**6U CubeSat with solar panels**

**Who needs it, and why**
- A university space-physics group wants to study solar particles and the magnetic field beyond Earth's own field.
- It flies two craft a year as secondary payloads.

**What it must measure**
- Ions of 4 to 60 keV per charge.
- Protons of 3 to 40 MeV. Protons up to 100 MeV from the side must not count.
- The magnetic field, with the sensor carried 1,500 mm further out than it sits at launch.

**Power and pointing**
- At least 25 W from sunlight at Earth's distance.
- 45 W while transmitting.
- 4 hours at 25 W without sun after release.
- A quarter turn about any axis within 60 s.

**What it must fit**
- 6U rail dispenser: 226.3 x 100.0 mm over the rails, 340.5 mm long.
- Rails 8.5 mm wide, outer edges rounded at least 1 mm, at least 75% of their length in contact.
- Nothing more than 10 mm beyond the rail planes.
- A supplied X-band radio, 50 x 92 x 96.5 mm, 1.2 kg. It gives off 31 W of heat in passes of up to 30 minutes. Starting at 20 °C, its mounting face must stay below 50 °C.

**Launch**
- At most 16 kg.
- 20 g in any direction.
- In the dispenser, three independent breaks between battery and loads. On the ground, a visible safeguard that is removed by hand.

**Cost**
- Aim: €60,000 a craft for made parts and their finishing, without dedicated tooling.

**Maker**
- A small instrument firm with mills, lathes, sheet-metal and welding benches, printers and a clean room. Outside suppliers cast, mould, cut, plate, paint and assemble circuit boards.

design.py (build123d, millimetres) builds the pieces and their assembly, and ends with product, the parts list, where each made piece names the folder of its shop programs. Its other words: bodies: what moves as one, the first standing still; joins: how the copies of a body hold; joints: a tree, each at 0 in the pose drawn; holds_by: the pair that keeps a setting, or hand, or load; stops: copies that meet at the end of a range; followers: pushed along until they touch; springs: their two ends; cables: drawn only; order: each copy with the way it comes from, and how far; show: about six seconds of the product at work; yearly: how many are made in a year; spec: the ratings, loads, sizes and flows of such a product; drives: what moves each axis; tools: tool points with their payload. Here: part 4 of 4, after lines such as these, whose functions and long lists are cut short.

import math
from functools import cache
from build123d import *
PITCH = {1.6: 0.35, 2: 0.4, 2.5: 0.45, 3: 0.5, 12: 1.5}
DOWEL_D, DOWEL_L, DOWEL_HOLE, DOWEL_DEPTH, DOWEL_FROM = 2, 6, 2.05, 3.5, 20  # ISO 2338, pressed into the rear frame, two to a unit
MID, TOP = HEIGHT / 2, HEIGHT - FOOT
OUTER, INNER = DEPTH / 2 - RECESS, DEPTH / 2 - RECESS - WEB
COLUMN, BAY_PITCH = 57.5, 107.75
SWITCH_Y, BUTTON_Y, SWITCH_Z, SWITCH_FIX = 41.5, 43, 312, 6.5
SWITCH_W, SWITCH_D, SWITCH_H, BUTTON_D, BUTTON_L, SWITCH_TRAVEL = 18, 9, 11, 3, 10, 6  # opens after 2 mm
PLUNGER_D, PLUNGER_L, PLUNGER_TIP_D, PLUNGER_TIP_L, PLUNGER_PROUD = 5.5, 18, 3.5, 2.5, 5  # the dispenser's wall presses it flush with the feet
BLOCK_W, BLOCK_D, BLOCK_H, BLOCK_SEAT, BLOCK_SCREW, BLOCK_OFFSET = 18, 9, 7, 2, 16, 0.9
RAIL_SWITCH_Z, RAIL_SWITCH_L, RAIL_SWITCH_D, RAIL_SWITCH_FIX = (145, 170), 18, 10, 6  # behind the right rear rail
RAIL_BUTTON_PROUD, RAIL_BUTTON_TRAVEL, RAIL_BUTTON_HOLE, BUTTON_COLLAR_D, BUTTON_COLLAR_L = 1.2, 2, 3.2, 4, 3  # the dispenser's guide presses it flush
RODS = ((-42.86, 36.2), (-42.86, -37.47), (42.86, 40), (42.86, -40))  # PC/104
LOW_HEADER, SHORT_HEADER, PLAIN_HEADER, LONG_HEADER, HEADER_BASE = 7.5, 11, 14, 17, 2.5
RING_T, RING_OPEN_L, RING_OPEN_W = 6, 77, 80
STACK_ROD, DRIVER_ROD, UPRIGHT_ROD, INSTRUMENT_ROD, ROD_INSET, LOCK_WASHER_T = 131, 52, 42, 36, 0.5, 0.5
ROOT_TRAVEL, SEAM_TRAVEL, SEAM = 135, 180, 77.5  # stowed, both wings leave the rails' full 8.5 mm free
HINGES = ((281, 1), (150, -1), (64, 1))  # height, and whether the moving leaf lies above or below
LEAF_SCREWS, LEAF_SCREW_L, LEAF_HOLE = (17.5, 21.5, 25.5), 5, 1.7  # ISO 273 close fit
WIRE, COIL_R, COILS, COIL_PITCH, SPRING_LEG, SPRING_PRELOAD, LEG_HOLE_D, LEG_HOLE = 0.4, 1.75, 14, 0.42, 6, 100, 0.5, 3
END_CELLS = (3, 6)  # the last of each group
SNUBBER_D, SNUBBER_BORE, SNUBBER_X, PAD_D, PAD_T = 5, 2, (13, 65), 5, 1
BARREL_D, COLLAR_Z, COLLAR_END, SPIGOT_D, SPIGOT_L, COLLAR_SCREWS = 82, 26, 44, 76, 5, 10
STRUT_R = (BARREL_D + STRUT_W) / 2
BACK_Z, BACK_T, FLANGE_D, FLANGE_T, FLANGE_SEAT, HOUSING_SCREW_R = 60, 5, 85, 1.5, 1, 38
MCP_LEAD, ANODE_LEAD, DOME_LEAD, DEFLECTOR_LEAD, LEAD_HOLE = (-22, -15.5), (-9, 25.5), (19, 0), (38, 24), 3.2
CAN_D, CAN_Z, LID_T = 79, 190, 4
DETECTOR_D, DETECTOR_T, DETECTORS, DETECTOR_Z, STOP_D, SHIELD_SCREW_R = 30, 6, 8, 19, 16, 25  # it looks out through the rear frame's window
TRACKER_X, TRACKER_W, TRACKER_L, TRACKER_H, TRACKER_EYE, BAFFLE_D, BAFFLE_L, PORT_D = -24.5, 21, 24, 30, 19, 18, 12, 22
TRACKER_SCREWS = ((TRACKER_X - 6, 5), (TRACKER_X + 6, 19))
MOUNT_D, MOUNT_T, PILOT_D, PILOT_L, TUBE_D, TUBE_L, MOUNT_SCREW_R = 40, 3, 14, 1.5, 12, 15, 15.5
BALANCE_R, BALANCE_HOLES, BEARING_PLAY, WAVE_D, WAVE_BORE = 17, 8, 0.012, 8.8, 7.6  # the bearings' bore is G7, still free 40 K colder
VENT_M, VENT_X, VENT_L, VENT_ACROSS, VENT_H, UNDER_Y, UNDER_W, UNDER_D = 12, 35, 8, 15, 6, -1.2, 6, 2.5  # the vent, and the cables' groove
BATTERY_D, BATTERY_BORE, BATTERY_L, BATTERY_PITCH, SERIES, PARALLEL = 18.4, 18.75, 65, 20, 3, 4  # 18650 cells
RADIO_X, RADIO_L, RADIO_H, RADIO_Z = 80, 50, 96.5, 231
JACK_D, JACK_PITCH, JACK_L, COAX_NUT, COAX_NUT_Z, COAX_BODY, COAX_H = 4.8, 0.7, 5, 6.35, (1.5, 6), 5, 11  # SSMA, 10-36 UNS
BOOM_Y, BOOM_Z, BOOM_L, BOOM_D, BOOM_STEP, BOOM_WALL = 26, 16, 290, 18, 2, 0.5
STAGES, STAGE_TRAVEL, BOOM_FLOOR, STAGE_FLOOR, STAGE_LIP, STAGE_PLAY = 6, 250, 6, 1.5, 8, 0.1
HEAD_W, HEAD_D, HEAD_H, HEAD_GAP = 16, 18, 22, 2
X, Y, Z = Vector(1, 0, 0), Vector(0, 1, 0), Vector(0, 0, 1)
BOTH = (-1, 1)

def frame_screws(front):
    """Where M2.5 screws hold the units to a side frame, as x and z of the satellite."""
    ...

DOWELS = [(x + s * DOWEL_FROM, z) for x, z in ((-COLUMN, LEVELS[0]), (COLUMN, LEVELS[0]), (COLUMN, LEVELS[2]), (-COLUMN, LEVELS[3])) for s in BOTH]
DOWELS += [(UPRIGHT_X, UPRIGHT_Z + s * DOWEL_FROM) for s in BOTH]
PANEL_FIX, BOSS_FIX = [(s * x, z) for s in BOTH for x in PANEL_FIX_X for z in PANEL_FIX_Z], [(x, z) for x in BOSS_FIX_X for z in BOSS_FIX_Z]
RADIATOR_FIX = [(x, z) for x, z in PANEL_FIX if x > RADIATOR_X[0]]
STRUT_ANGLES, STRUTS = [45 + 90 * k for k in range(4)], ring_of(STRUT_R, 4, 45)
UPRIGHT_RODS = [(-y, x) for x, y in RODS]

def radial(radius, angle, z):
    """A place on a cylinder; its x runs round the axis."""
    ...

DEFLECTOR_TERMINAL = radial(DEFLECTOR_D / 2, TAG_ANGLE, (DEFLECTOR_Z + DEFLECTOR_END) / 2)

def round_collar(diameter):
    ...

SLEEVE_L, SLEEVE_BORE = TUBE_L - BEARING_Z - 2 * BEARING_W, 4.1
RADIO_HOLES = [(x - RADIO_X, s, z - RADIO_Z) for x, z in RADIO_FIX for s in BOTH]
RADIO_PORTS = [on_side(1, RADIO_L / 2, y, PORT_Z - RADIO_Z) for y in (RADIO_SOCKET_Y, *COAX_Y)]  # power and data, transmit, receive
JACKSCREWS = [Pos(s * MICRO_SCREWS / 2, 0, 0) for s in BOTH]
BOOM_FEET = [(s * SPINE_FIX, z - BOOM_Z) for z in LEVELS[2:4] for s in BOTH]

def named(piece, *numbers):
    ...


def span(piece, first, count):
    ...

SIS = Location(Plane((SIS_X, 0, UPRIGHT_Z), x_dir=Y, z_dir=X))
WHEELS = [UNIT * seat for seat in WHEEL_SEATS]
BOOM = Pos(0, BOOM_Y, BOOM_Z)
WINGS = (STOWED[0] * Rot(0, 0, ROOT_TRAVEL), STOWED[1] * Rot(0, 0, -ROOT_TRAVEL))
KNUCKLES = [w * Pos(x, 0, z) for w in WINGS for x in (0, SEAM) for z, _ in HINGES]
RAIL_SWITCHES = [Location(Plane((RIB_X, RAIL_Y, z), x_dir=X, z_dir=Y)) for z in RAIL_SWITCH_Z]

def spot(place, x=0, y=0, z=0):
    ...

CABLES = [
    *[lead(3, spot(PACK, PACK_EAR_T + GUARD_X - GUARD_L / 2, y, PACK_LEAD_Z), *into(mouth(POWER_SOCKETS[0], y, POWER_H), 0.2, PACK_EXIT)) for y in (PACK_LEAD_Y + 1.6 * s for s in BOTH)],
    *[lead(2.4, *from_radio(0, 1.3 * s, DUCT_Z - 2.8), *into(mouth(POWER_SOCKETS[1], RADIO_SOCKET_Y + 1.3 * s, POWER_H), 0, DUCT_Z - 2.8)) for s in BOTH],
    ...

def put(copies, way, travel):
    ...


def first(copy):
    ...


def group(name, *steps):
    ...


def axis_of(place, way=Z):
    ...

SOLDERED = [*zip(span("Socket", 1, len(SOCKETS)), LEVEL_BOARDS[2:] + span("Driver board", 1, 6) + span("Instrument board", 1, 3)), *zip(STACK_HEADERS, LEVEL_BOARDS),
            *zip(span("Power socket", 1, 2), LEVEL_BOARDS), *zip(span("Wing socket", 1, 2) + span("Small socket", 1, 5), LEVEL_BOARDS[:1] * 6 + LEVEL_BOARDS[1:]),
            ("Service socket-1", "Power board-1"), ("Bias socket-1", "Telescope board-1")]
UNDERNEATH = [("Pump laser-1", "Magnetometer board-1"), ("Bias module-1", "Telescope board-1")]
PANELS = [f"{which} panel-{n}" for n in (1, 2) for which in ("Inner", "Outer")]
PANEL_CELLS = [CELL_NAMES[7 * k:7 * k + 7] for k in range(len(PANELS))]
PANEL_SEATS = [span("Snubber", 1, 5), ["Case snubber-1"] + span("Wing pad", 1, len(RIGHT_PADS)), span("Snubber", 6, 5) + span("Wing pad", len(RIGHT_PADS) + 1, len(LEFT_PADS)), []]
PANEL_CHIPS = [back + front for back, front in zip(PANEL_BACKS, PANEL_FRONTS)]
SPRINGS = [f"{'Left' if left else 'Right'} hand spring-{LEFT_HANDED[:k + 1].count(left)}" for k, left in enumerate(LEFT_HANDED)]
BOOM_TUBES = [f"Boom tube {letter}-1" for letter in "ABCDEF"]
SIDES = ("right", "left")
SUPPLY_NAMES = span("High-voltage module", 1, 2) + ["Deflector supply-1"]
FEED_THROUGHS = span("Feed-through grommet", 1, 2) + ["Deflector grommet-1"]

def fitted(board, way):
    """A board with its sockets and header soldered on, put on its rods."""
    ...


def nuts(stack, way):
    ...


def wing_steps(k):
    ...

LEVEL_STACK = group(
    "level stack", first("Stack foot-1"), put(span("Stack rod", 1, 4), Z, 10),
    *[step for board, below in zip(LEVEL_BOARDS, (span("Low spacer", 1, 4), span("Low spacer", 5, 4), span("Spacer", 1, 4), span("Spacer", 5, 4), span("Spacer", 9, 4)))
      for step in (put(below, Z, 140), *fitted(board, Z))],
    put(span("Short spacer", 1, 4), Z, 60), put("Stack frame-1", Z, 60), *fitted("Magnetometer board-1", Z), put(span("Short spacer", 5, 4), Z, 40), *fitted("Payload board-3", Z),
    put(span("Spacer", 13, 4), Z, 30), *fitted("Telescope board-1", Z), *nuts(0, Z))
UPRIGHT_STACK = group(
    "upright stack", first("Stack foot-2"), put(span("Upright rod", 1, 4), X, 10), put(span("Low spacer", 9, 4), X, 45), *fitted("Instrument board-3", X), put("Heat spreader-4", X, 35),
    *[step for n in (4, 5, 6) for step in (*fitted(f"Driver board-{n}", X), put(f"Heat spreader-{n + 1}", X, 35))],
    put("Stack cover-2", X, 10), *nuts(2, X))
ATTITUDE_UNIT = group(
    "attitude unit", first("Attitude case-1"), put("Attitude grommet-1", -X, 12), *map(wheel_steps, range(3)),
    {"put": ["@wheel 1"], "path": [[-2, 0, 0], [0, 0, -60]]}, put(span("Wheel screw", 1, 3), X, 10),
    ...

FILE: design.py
BATTERY_UNIT = group(
    "battery unit", first("Battery case-1"),
    group("pack", first("Cell block-1"), put(span("Battery cell", 1, SERIES * PARALLEL), Y, 70), put(["End strip-1", "Link strip-1"], -Y, 10), put(["End strip-2", "Link strip-2"], Y, 10),
          put(["Battery protection-1", "Battery heater-1"], Z, 10), put("Battery lid-1", -X, 10), put(span("Pack screw", 1, 4), X, 70), put("Battery grommet-1", -X, 15)),
    put("@pack", -X, 80), put(span("Lid screw", 1, 4), -X, 15), put("Battery vent-1", Y, 15), put("Thruster module-1", X, 30), put(span("Thruster screw", 1, 4), X, 15))
SPECTROGRAPH = group(
    "spectrograph", first("Back plate-1"), put(FEED_THROUGHS + SUPPLY_NAMES, X, 10),
    put("Channel plate-1", -X, 10), put("Dome insulator-1", -X, 15), put("Dome-1", -X, 10),
    put("Dome bush-1", X, 10), put("Dome tag-1", X, 10), put("Lock washer-17", X, 10), put("Dome screw-1", X, 35),
    put("Analyser housing-1", -X, 45), put(span("Spectrograph screw", 1, 4), X, 15), put("Collar-1", -X, 30),
    *[put(f"Collar screw-{k + 1}", axis_of(SIS * p), 10) for k, p in enumerate(round_collar(BARREL_D))],
    put(span("Deflector washer", 1, 3), -X, 10), put("Deflector-1", -X, 10), put(span("Insulating screw", 1, 3), -X, 20),
    *[put(copy, axis_of(SIS * DEFLECTOR_TERMINAL), 10) for copy in ("Deflector tag-1", "Tag screw-1")],
    *[put(copies, axis_of(SIS * radial(STRUT_R, angle, 0)), 15) for k, angle in enumerate(STRUT_ANGLES) for copies in (f"Strut-{k + 1}", span("Strut screw", 2 * k + 1, 2))],
    group("flare", first("Front plate-1"), put("Flare-1", -X, 25)), put("@flare", -X, 25), put(span("Spectrograph screw", 5, 4), -X, 15),
    put(["End rib-1", "Ladder rib-1"], -X, 15), put(span("Spectrograph screw", 9, 4), -X, 15), put(span("Instrument rod", 1, 4), X, 10),
    put(span("Short spacer", 9, 4), X, 40), *fitted("Instrument board-1", X), put(span("Short spacer", 13, 4), X, 25), *fitted("Instrument board-2", X), *nuts(3, X))
TELESCOPE_UNIT = group(
    "telescope", first("Telescope can-1"), put("Shield-1", Y, 100), *[put(d, Y, 80) for d in span("Detector", 1, DETECTORS)], put("Shield plug-1", Y, 30),
    put("Entrance foil-1", Y, 10), put("O-ring-1", Y, 10), put("Telescope bracket-1", Y, 10), put(span("Telescope screw", 1, 4) + span("Can screw", 1, 6), Y, 15))
REAR_SCREWS = len(frame_screws(False))
ORDER = [
    first("Rear frame-1"), put(span("Dowel", 1, len(DOWELS)), Y, 10), put("Root connector-2", -Y, 10),
    put(span("End rib", 2, 3) + span("Ladder rib", 2, 2) + ["Hold-down rib-1"], -Y, 20), put(named("Rail screw", 1, 2, 3, 4, 6, 8), Y, 15),
    *[put([f"Rail switch body-{n}", f"Rail switch button-{n}"], -Y, 15) for n in (1, 2)], put(span("Rail switch screw", 1, 4), Y, 15),
    put(["Boom housing-1", *BOOM_TUBES], -Y, 100), put("Magnetometer-1", Z, 40), put(span("Frame screw", REAR_SCREWS - 3, 4), Y, 15),
    put(["Switch body-1", "Switch button-1"], Z, 40), put(span("Switch screw", 1, 2), Y, 15), put("Plunger-1", Z, 25),
    put("Centre rib-1", Z, 30), put("Centre rib-2", -Z, 20), put(span("Centre rib screw", 1, 4), Y, 15),
    LEVEL_STACK, put("@level stack", -Y, 110), put(span("Frame screw", 1, 4), Y, 15),
    BATTERY_UNIT, put("@battery unit", -Y, 110), put(span("Frame screw", 5, 4), Y, 15),
    ATTITUDE_UNIT, put("@attitude unit", -Y, 110), put(span("Frame screw", 9, 4), Y, 15),
    UPRIGHT_STACK, put("@upright stack", -Y, 110), put(span("Frame screw", 13, 2), Y, 15),
    put("Transponder-1", -Y, 110), put(span("Transponder screw", 1, 2), Y, 15),
    put(["Radio plug-1"] + span("Coaxial plug", 1, 2), X, 10), put(span("Plug screw", 1, 2), X, 15),
    TELESCOPE_UNIT, put("@telescope", -Y, 110), put(span("Instrument screw", 1, 3), Y, 15),
    SPECTROGRAPH, put("@spectrograph", -Y, 110), put(named("Rail screw", 5, 7), Y, 15),
    put("Radiator-1", Y, 15), put(span("Radiator screw", 1, len(RADIATOR_FIX)) + span("Boss screw", 1, len(BOSS_FIX)), Y, 20),
    group("front frame", first("Front frame-1"), put("Wing grommet-1", -Y, 10), put(["Switch body-2", "Switch button-2"], Y, 15), put(span("Switch screw", 3, 2), -Y, 15)), put("@front frame", -Y, 30),
    put(span("Rail screw", 9, 8) + span("Centre rib screw", 5, 4) + span("Frame screw", REAR_SCREWS + 1, len(frame_screws(True))) + span("Transponder screw", 3, 2), -Y, 15),
    put(["Transmit antenna-1", "Receive antenna-1"], -Z, 15), put(span("Antenna screw", 1, 8), -Z, 10), put("Safety block-1", Z, 10), put("Safety screw-1", Z, 20),
    wing_steps(0), put("@right wing", -Y, 20), put(span("Right wing screw", 1, 6), -Y, 12),
    wing_steps(1), put("@left wing", -X, 20), put(span("Left wing screw", 1, 6), Y, 15),
]


# ================================================================ the product
def made(material, finish, *names, **more):
    return {name: {"folder": name.lower().replace(" ", "_").replace("-", "_"), "material": material, "finish": finish, **more} for name in names}


def bought(what, *names, **more):
    return {name: {"bought": what, **more} for name in names}


def thread(d, start, end, male=False, pitch=None):
    return {"male": male, "d": d, "pitch": pitch or PITCH[d], "from": list(start), "to": list(end)}


ALU, STAINLESS, A2 = "aluminium 6061-T6", "stainless steel 303", "stainless steel"
BLUE, GREEN, SILVER, PANEL_GREY = "#515b9b anodised", "#2a7438 anodised", "aluminium", "#c8c8be plastic"
BOOM_NAME = "telescopic CFRP boom 1.5 m, six-stage slide, spring-driven, with burn-wire release, coiled sensor lead with 50 ohm coaxial core, and fibre"
MOTOR_NAME = "frameless outrunner BLDC motor 27 x 6, 12 V 3 W, 6000 rpm, with Hall sensors"
SWITCH_NAME = "plunger switch, two poles, normally closed, spring return, opens at 2 mm of 6 mm travel, 30 V 1 A"
RAIL_SWITCH_NAME = "plunger switch, normally closed, spring return, opens at 0.6 mm of 2 mm travel, 30 V 1 A"
CELL_NAME = "triple-junction solar cell 69 x 39.5 with cover glass, bypass diode and welded interconnects, 2.35 V 0.44 A"
RAIL_BUTTONS = ["rail button 1", "rail button 2"]
WHEEL_NAMES = [f"wheel {axis}" for axis in "xyz"]
BOOM_STAGES = [f"boom {k + 1}" for k in range(STAGES)]
ROOT_RANGES, HALF_SHUT = ([-ROOT_TRAVEL, 0], [0, ROOT_TRAVEL]), 90
# The right outer panel folds in under its inner one, so its seam shuts first; the left one folds outside, while its root is half shut.
# The three springs of a hinge line give 8.3 N mm on the open stop, and 19 (root) or 23 N mm (seam) when stowed; there is no latch.
# On the stop the pins' film takes 0.5 N mm of it, and the twisted lead less than 1.5.
ROOT_AFTER, SEAM_AFTER = ({"after": {"right seam": -SEAM_TRAVEL}}, {"after": {"left seam": -HALF_SHUT}}), ({}, {"after": {"left root": HALF_SHUT}})

product = {
    "name": "CuSP 6U space weather CubeSat",
    "yearly": 2,
    "pieces": {
        **made(ALU, BLUE, "Rear frame", "Front frame", "Plunger"),
        **made(ALU, "#7f8cd0 anodised", "Stack frame", "Attitude base"),
        **made(ALU, "#7f8cd0 anodised", "Stack foot", threads=[thread(3, (x, y, RING_T / 2), (x, y, -RING_T / 2)) for x, y in RODS]),
        **made(ALU, GREEN, "End rib", "Ladder rib", "Hold-down rib", "Centre rib"),
        **made(ALU, "#e01b24 anodised", "Safety block"),
        **made(ALU, SILVER, "Wheel mount", "Telescope bracket", "Cell block"),
        **made(ALU, "nickel", "Spacer", "Low spacer", "Short spacer", "Long spacer", "Flare"),
        **made(ALU, "gold", "Dome"),
        **made("aluminium 7075-T6", SILVER, "Hinge leaf", "Right bracket", "Right middle bracket", "Left bracket", "Left middle bracket"),
        **made(ALU, "#f0f0ee paint", "Telescope can", "Radiator"),
        **made(ALU, "#f0f0ee nickel", "Collar", "Strut"),  # every face that the ions see conducts
        **made(ALU, "#f0f0ee nickel", "Back plate", threads=[thread(3, (x, y, BACK_T), (x, y, 0)) for x, y in UPRIGHT_RODS]),
        **made(ALU, "#a8a8a8 nickel", "Front plate", "Analyser housing"),
        **made(ALU, "#3c3c3c nickel", "Deflector", "Heat spreader"),  # black nickel
        **made(ALU, "#a8a8a8 paint", "Attitude case"),
        **made(ALU, "#5e5e5e paint", "Battery case", "Battery lid"),
        **made(STAINLESS, "stainless steel", "Flywheel", "Wheel shaft", "Bearing sleeve"),
        **made("stainless spring steel 301", "stainless steel", "Hinge pin", "Left hand spring", "Right hand spring"),
        **made("copper", "nickel", "Shield", "Shield plug"),
        **made("phenolic laminate", PANEL_GREY, "Snubber", "Case snubber"),
        **made("steel DC01", "steel", "End strip", "Link strip", flexible=True),  # they give to the cells' lengths; the strip is nickel-plated as sold
        **made("acetal (POM)", "#f6f4dc plastic", "Stack cover", "Deflector washer", "Dome insulator", "Dome bush"),  # PEEK
        **made("FR4", "#2fae52 plastic", "Power board", "Switching board", "Payload board", "Magnetometer board", "Telescope board"),
        **made("FR4", "#1f7a36 plastic", "Instrument board"),
        **made("FR4", "white plastic", "Computer board"),
        **made("FR4", "#262626 plastic", "Driver board"),
        **made("FR4", "#e2e02a plastic", "Transmit antenna", "Receive antenna"),  # the low-loss grade
        **made("FR4", PANEL_GREY, "Inner panel", "Outer panel"),
        **bought("ISO10642 M2.5x12", "Rail screw", finish="blackened steel"),
        **bought("ISO10642 M2x8", "Centre rib screw", finish="blackened steel"),
        **bought("ISO10642 M2.5x8", "Frame screw", "Switch screw", finish="blackened steel"),
        **bought("ISO10642 M2.5x8", "Transponder screw", finish=A2),
        **bought("ISO10642 M2.5x6", "Instrument screw", finish="blackened steel"),
        **bought("ISO10642 M2.5x6", "Wheel screw", finish=A2),
        **bought("ISO10642 M2.5x10", "Spectrograph screw", "Base screw", finish=A2),
        **bought("ISO10642 M3x10", "Telescope screw", "Thruster screw", "Lid screw", "Radiator screw", finish=A2),
        **bought("ISO10642 M3x16", "Boss screw", finish=A2),
        **bought("ISO10642 M2x8", "Can screw", finish=A2),
        **bought("ISO10642 M2x10", "Strut screw", finish="blackened steel"),
        **bought("ISO10642 M3x12", "Case screw", finish=A2),
        **bought("ISO10642 M2x12", "Left wing screw", "Rail switch screw", finish=A2),
        **bought("ISO4762 M1.6x8", "Right wing screw", finish=A2),
        **bought(f"ISO4762 M2.5x{BLOCK_SCREW}", "Safety screw", finish="blackened steel"),
        **bought("ISO4762 M2x8", "Plug screw", finish=A2),
        **bought("ISO4762 M3x8", "Pack screw", finish=A2),
        **bought("ISO4762 M3x30", "Dome screw", finish=A2),
        **bought(f"ISO2338 {DOWEL_D}x{DOWEL_L}", "Dowel", finish=A2),
        **bought("ORING 26x2", "O-ring", material="rubber FKM", finish="black rubber"),
        **bought(f"FOOT {PAD_D}x{PAD_T}", "Wing pad", material="silicone", finish="#c8c8be rubber"),
        **bought("ISO7045 M2x4", "Antenna screw", "Tag screw", finish=A2),
        **bought("ISO7045 M2x6", "Collar screw", finish="blackened steel"),
        **bought(f"ROD M3x{STACK_ROD}", "Stack rod", finish=A2),
        **bought(f"ROD M3x{DRIVER_ROD}", "Driver rod", finish=A2),
        **bought(f"ROD M3x{UPRIGHT_ROD}", "Upright rod", finish=A2),
        **bought(f"ROD M3x{INSTRUMENT_ROD}", "Instrument rod", finish=A2),
        **bought("DIN137 M3", "Lock washer", finish=A2),
        **bought("ISO4032 M3", "Rod nut", "Wheel nut", finish=A2),
        **bought("BEARING 684", "Bearing outer ring", "Bearing inner ring"),
        **bought("lithium-ion cell 18650, 3.6 V 3.2 Ah, nickel-plated steel can in an insulating sleeve", "Battery cell", material="steel DC01", finish="nickel", grams=47),
        **bought("low pan head screw M1.6 x 5, JCIS 10-70, A2", "Leaf screw", material="stainless steel 304", finish="stainless steel", threads=[thread(1.6, (0, 0, 0), (0, 0, -LEAF_SCREW_L), True)]),
        **bought("PEEK countersunk screw M2.5 x 15", "Insulating screw", material="PA6-GF30", finish="#b8a888 plastic", threads=[thread(2.5, (0, 0, -1.55), (0, 0, -15), True)]),  # PEEK
        **{f"{name} grommet": {"bought": f"sleeve grommet for a hole of {d} and a wall of {wall}", "material": "rubber FKM", "finish": "black rubber"}
           for name, d, wall in (("Feed-through", LEAD_HOLE, BACK_T - FLANGE_SEAT), ("Deflector", LEAD_HOLE, BACK_T))},
        **bought("split oval grommet for a hole of 16 x 8 and a wall of 4", "Battery grommet", material="rubber FKM", finish="black rubber"),
        **bought("oval sleeve grommet for a hole of 21 x 9 and a wall of 8", "Attitude grommet", material="rubber FKM", finish="black rubber"),
        **bought("grommet strip 3 x 0.6, cut to length", "Wing grommet", material="rubber FKM", finish="black rubber"),
        **bought(f"crest-to-crest wave spring {WAVE_D} x {WAVE_BORE}, 17-7 PH, free length 10, 25 N at {SLEEVE_L}", "Wave spring", material="stainless spring steel 301", finish=A2, grams=0.2),
        **bought("shim ring 4 x 5.4 x 0.5", "Shim", material="stainless steel 304", finish="stainless steel"),
        **bought(f"PC/104 stack-through header, 104 pins, {LOW_HEADER} high", "Power header", finish="#444444 plastic", grams=12),
        **bought(f"PC/104 stack-through socket, 104 pins, {SHORT_HEADER} high", "Top header", finish="black plastic", grams=12),
        **bought(f"PC/104 stack-through header, 104 pins, {PLAIN_HEADER} high, natural", "Computer header", finish="white plastic", grams=18),
        **bought(f"PC/104 stack-through header, 104 pins, {PLAIN_HEADER} high, ribbed", "Ribbed header", finish="black plastic", grams=18),
        **bought(f"PC/104 stack-through header, 104 pins, {PLAIN_HEADER} high", "Stack header", finish="black plastic", grams=18),
        **bought(f"PC/104 stack-through header, 104 pins, elevated to {LONG_HEADER}", "Long header", finish="black plastic", grams=21),
        **bought(f"PC/104 stack-through header, 104 pins, {SHORT_HEADER} high", "Short header", finish="black plastic", grams=15),
        **bought("keyed connector, 1.25 pitch, socket with plug, 2 A a pin", "Socket", finish="#ece6d2 plastic", grams=0.8),
        **bought("keyed connector, 1.25 pitch, socket with blanking plug, 2 A a pin", "Service socket", finish="#ece6d2 plastic", grams=0.8),
        **bought("keyed connector, 2.5 pitch, 6 ways, socket with plug for 20 AWG, 5 A a pin", "Power socket", finish="#ece6d2 plastic", grams=2),
        **bought("keyed connector, 1.5 pitch, 4 ways, socket with plug for 26 AWG, 2 A a pin", "Small socket", finish="#ece6d2 plastic", grams=0.3),
        **bought("keyed connector, 1.5 pitch, 6 ways, socket with plug for 26 AWG, 2 A a pin", "Wing socket", finish="#ece6d2 plastic", grams=0.4),
        **bought("keyed in-line connector, latching, 1.5 pitch, 6 ways, both halves, for 26 AWG, 2 A a pin", "Root connector", finish="#a8a8a8 plastic", grams=0.7),
        **bought("shrouded high-voltage connector, one pole, 1 kV, socket with plug", "Bias socket", finish="#2fae52 plastic", grams=0.3),
        **bought("solder tag M3", "Dome tag", material="brass C260", finish="tin"),
        **bought("solder tag M2", "Deflector tag", material="brass C260", finish="tin"),
        **bought(RAIL_SWITCH_NAME, "Rail switch body", finish="black plastic", grams=2, threads=[thread(2, (0, s * RAIL_SWITCH_FIX, 0), (0, s * RAIL_SWITCH_FIX, -5)) for s in BOTH]),
        **bought(RAIL_SWITCH_NAME, "Rail switch button", finish="white plastic", grams=0.2),
        **bought(SWITCH_NAME, "Switch body", finish="black plastic", grams=4, threads=[thread(2.5, (s * SWITCH_FIX, SWITCH_D / 2, 0), (s * SWITCH_FIX, SWITCH_D / 2 - 7, 0)) for s in BOTH]),
        **bought(SWITCH_NAME, "Switch button", finish="stainless steel", grams=0.5),
        **bought(CELL_NAME, "Solar cell", finish="#0a0912 plastic", grams=3.3),
        **bought(CELL_NAME + ", with end tabs", "End cell", finish="#0a0912 plastic", grams=3.3),
        **bought("flat burn resistor 39 ohm, size 2010, 2 W for 30 s", "Burn resistor", "Tie resistor", finish="#c8c8be plastic", grams=0.03),
        **bought("two-axis sun sensor, four quadrants, 60 degrees each way, 3.3 V, addressed single-wire serial output", "Sun sensor", finish="black plastic", grams=0.2),
        **bought("X-band deep-space transponder with amplifiers, 12 V 35 W", "Transponder", finish="#767676 paint", material=ALU, grams=1200,
                 threads=[thread(2.5, (x, s * INNER, z), (x, s * (INNER - 7), z)) for x, s, z in RADIO_HOLES]
                 + [thread(3, (x - RADIO_X, INNER, z - RADIO_Z), (x - RADIO_X, INNER - 9, z - RADIO_Z)) for x, z in BOSS_FIX]
                 + [thread(2, spot(RADIO_PORTS[0] * screw), spot(RADIO_PORTS[0] * screw, z=-5)) for screw in JACKSCREWS]
                 + [thread(JACK_D, spot(port), spot(port, z=JACK_L), True, JACK_PITCH) for port in RADIO_PORTS[1:]]),
        **bought("Micro-D plug, 9 ways, 3 A a pin, with side-exit hood", "Radio plug", material=ALU, finish="nickel", grams=5),
        **bought("SSMA right-angle plug, 50 ohm, for 1.2 mm cable", "Coaxial plug", material="stainless steel 303", finish="gold",
                 threads=[thread(JACK_D, (0, 0, COAX_NUT_Z[0]), (0, 0, JACK_L), pitch=JACK_PITCH)]),
        **bought("annular microchannel plate detector 65 x 44 with grounded entrance grid and anode, in a ceramic holder", "Channel plate", finish="#303030 plastic", grams=15),
        **bought("potted high-voltage module, programmable, 9 to 15 V in, 0 to -5 kV, 0.5 W, with arc-limiting resistor", "High-voltage module", finish="black plastic", grams=5),
        **bought("potted high-voltage module, programmable, 9 to 15 V in, 0 to +5 kV, 0.5 W", "Deflector supply", finish="black plastic", grams=5),
        **bought("potted detector bias module, programmable, 5 V in, 0 to 600 V, 0.1 W", "Bias module", finish="black plastic", grams=4),
        **bought("laser diode 1083 nm, 10 mW, with cooler, thermistor and fibre, 2 V 0.1 A", "Pump laser", finish="gold", grams=4),
        **bought("aluminium foil 0.03 on a ring 29.8 x 24", "Entrance foil", material=ALU, finish="aluminium"),
        **bought("breather vent M12 x 1.5 with sintered flame arrester", "Battery vent", material="stainless steel 316", finish="stainless steel",
                 threads=[thread(VENT_M, (0, 0, 0), (0, 0, -VENT_L), True)]),
        **bought("silicon detector 18 x 1.5, n-type, 20 kohm cm, for 450 V, on a stacking carrier with bias contacts", "Detector", finish="#c9a227 plastic", grams=6),
        **bought("star tracker with MEMS gyro, 5 V 1 W", "Star tracker", finish="black paint", material=ALU, grams=45,
                 threads=[thread(2.5, (x - TRACKER_X, y, 0), (x - TRACKER_X, y, 7)) for x, y in TRACKER_SCREWS]),
        **bought(MOTOR_NAME, "Stator", finish="copper", grams=12),
        **bought(MOTOR_NAME, "Rotor", finish="nickel", grams=7),
        **bought("3S lithium-ion protection module, 10 A, self-resetting, with balancer, thermistor and heater output", "Battery protection", finish="green plastic", grams=10),
        **bought("polyimide foil heater 12 V 4 W with 20 C thermostat and thermal fuse", "Battery heater", finish="#c07818 plastic", grams=1),
        **bought("cold gas thruster module, R236fa, 4 x 25 mN, 70 N s, 12 V 11 W, filled", "Thruster module", finish="#5e5e5e paint", material=ALU, grams=690),
        **bought(BOOM_NAME, "Boom housing", finish="#303030 plastic", grams=120,
                 threads=[thread(2.5, (x, INNER - BOOM_Y, z), (x, INNER - BOOM_Y - 7, z)) for x, z in BOOM_FEET]),
        **{tube_copy[:-2]: {"bought": BOOM_NAME, "finish": "#303030 plastic", "grams": 14 - k} for k, tube_copy in enumerate(BOOM_TUBES)},
        **bought("vector helium magnetometer sensor head: cell, RF electrodes with step-up coil tuned to 13.56 MHz (50 ohm in, 350 V at 0.9 W), three coil pairs, photodiode", "Magnetometer", finish="#d8d8d0 plastic", grams=20),
    },
    "bodies": {
        "body": ["Rear frame-1"],
        **{f"{side} inner": [f"Inner panel-{k + 1}", *PANEL_CHIPS[2 * k], *PANEL_CELLS[2 * k], *PANEL_SEATS[2 * k], *span("Hinge leaf", 9 * k + 1, 6), *span("Leaf screw", 27 * k + 1, 18),
                             *span("Hinge pin", 6 * k + 4, 3), *SPRINGS[6 * k + 3:6 * k + 6]] for k, side in enumerate(SIDES)},
        **{f"{side} outer": [f"Outer panel-{k + 1}", *PANEL_CHIPS[2 * k + 1], *PANEL_CELLS[2 * k + 1], *PANEL_SEATS[2 * k + 1],
                             *span("Hinge leaf", 9 * k + 7, 3), *span("Leaf screw", 27 * k + 19, 9)] for k, side in enumerate(SIDES)},
        **{name: [f"{piece}-{k + 1}" for piece in ("Flywheel", "Rotor", "Wheel shaft", "Bearing sleeve", "Shim", "Wheel nut")] + span("Bearing inner ring", 2 * k + 1, 2) for k, name in enumerate(WHEEL_NAMES)},
        **{name: [copy] + ["Magnetometer-1"] * (copy == BOOM_TUBES[-1]) for name, copy in zip(BOOM_STAGES, BOOM_TUBES)},
        "plunger": ["Plunger-1"],
        "button": ["Switch button-1"],
        **{name: [f"Rail switch button-{k + 1}"] for k, name in enumerate(RAIL_BUTTONS)},
    },
    "joins": [
        *[[copy, panel, "glue"] for panel, cells, seats in zip(PANELS, PANEL_CELLS, PANEL_SEATS) for copy in cells + seats],
        *[[cells[k], cells[k + 1], "solder"] for cells in PANEL_CELLS for k in range(len(cells)) if k not in END_CELLS],
        *[[cells[k], panel, "solder"] for panel, cells in zip(PANELS, PANEL_CELLS) for k in (0, END_CELLS[0] + 1, *END_CELLS)],
        *[[part, panel, "solder"] for panel, parts in zip(PANELS, PANEL_CHIPS) for part in parts],
        *[[part, board, "solder"] for part, board in SOLDERED + UNDERNEATH],
        *[[pin, "Rear frame-1", "press"] for pin in span("Dowel", 1, len(DOWELS))],
        *[[f"{a}-{n}", f"{b}-{n}", "glue"] for a, b in (("Stator", "Wheel mount"), ("Rotor", "Flywheel")) for n in (1, 2, 3)],
        *[[f"Bearing outer ring-{2 * n - 1}", f"Wheel mount-{n}", "glue"] for n in (1, 2, 3)],
        *[[c, "Cell block-1", "glue"] for c in span("Battery cell", 1, SERIES * PARALLEL) + ["Battery protection-1", "Battery heater-1"]],
        *[[c, "Back plate-1", "glue"] for c in SUPPLY_NAMES + ["Channel plate-1"]],
        *[[s, f"Battery cell-{PARALLEL * column + k + 1}", "weld"] for s, columns in (("End strip-1", [0]), ("Link strip-1", [1, 2]), ("Link strip-2", [0, 1]), ("End strip-2", [2]))
          for column in columns for k in range(PARALLEL)],
        *[[g, "Back plate-1", "press"] for g in FEED_THROUGHS],
        ["Battery grommet-1", "Battery lid-1", "press"], ["Attitude grommet-1", "Attitude case-1", "press"], ["Wing grommet-1", "Front frame-1", "glue"],
        ["Root connector-1", "Attitude case-1", "glue"], ["Root connector-2", "Rear frame-1", "glue"],
        ["Flare-1", "Front plate-1", "press"], ["Magnetometer-1", BOOM_TUBES[-1], "glue"],
    ],

    "joints": [
        *[{"name": f"{side} root", "type": "hinge", "on": "body", "moves": f"{side} inner", "at": list(spot(WINGS[k], z=HINGES[1][0])), "axis": [0, 0, 1], "range": ROOT_RANGES[k],
           **ROOT_AFTER[k]} for k, side in enumerate(SIDES)],
        *[{"name": f"{side} seam", "type": "hinge", "on": f"{side} inner", "moves": f"{side} outer", "at": list(spot(WINGS[k], SEAM, 0, HINGES[1][0])), "axis": [0, 0, 1],
           "range": [-SEAM_TRAVEL, 0], **SEAM_AFTER[k]} for k, side in enumerate(SIDES)],
        *[{"name": name, "type": "hinge", "on": "body", "moves": name, "at": list(spot(w, z=TUBE_L / 2)), "axis": list(axis_of(w))} for name, w in zip(WHEEL_NAMES, WHEELS)],
        *[{"name": name, "type": "slide", "on": on, "moves": name, "at": list(spot(BOOM, z=BOOM_L)), "axis": [0, 0, 1], "range": [0, STAGE_TRAVEL]}
          for name, on in zip(BOOM_STAGES, ["body"] + BOOM_STAGES)],
        {"name": "separation", "type": "slide", "on": "body", "moves": "plunger", "at": [0, SWITCH_Y, TOP], "axis": [0, 0, 1], "range": [-SWITCH_TRAVEL, 0],
         "holds_by": "load"},  # the dispenser's wall holds it in against the switch's spring
        {"name": "button", "type": "slide", "on": "body", "moves": "button", "at": [0, BUTTON_Y, SWITCH_Z], "axis": [0, 0, 1], "range": [-SWITCH_TRAVEL, 0]},  # the safety switch has the same slide, but is left as its screw holds it
        *[{"name": name, "type": "slide", "on": "body", "moves": name, "at": list(spot(place)), "axis": [0, 1, 0], "range": [-RAIL_BUTTON_TRAVEL, 0], "holds_by": "load"}
          for name, place in zip(RAIL_BUTTONS, RAIL_SWITCHES)],  # the dispenser's guide holds them in
    ],
    "followers": [{"joint": "button", "between": ["Switch button-1", "Plunger-1"], "toward": 1}],
    "stops": [
        {"joint": "right root", "at": 0, "between": ["Hinge leaf-1", "Right bracket-1"]},
        {"joint": "left root", "at": 0, "between": ["Inner panel-2", "Left bracket-1"]},
        {"joint": "right root", "at": -ROOT_TRAVEL, "between": ["Case snubber-1", "Attitude case-1"]},
        {"joint": "left root", "at": ROOT_TRAVEL, "between": ["Inner panel-2", "Hold-down rib-1"]},
        *[{"joint": f"{side} seam", "at": 0, "between": [f"Hinge leaf-{9 * k + 7}", f"Inner panel-{k + 1}"]} for k, side in enumerate(SIDES)],
        *[{"joint": f"{side} seam", "at": -SEAM_TRAVEL, "between": [f"Outer panel-{k + 1}", f"Snubber-{5 * k + 5}"]} for k, side in enumerate(SIDES)],
        *[{"joint": name, "at": at, "between": [inside, outside]} for name, inside, outside in zip(BOOM_STAGES, BOOM_TUBES, ["Boom housing-1"] + BOOM_TUBES) for at in (0, STAGE_TRAVEL)],
        {"joint": "separation", "at": 0, "between": ["Plunger-1", "Centre rib-1"]},
        {"joint": "button", "at": -SWITCH_TRAVEL, "between": ["Switch button-1", "Switch body-1"]},
        *[{"joint": name, "at": at, "between": [f"Rail switch button-{k + 1}", other]} for k, name in enumerate(RAIL_BUTTONS)
          for at, other in ((0, "Rear frame-1"), (-RAIL_BUTTON_TRAVEL, f"Rail switch body-{k + 1}"))],
    ],
    "springs": [{"copy": SPRINGS[6 * k + 3 * line + j], "from": [fixed, list(spot(KNUCKLES[6 * k + 3 * line + j], 0, COIL_R, -way * SPRING_LEG))],
                 "to": [moving, list(spot(KNUCKLES[6 * k + 3 * line + j], 0, COIL_R, way * SPRING_LEG))]}
                for k, side in enumerate(SIDES) for line, (fixed, moving) in enumerate((("body", f"{side} inner"), (f"{side} inner", f"{side} outer"))) for j, (_, way) in enumerate(HINGES)],
    "drives": [{"joint": name, "by": [f"Stator-{k + 1}", f"Rotor-{k + 1}"], "rated": 0.004, "peak": 0.007, "speed": 36000} for k, name in enumerate(WHEEL_NAMES)],
    "tools": [{"on": "Magnetometer-1", "at": list(spot(BOOM, z=BOOM_L + HEAD_GAP + HEAD_H / 2)), "payload_kg": 0}],  # as stowed; the boom's own spring takes it 1,500 mm further, with no other load
    "cables": CABLES,
    "order": ORDER,
    "show": [
        {"move": {"right seam": -SEAM_TRAVEL, "left root": HALF_SHUT, "left seam": -HALF_SHUT}, "seconds": 0.7},
        {"move": {"right root": -ROOT_TRAVEL, "left root": ROOT_TRAVEL, "left seam": -SEAM_TRAVEL, "separation": -PLUNGER_PROUD, **dict.fromkeys(RAIL_BUTTONS, -RAIL_BUTTON_PROUD)}, "seconds": 0.7},
        {"move": dict.fromkeys(["separation"] + RAIL_BUTTONS, 0), "seconds": 0.4},
        {"move": {"right root": 0, "left root": HALF_SHUT, "left seam": -HALF_SHUT}, "seconds": 0.9},
        {"move": {"right seam": 0, "left root": 0, "left seam": 0}, "seconds": 0.9},
        {"move": {name: 1440 for name in WHEEL_NAMES}, "seconds": 0.9, "steady": True},
        {"move": {name: STAGE_TRAVEL for name in BOOM_STAGES}, "seconds": 1.5},
    ],
    "spec": {
        "grams": 14000,  # at launch, with outer covers that this open frame doesn't have
        "volts": 11.1, "watts": 45,  # drawn while it transmits; the 28 cells give 29 W, the battery the rest
        "hot": {"Battery heater-1": 20},  # it only keeps the cells above freezing
        "loads": [{"on": "Telescope can-1", "newtons": 600, "way": [0, 0, -1], "at": [-COLUMN, 0, CAN_Z + CAN_D / 2]}],  # 20 g at launch, on the heaviest instrument
    },
}
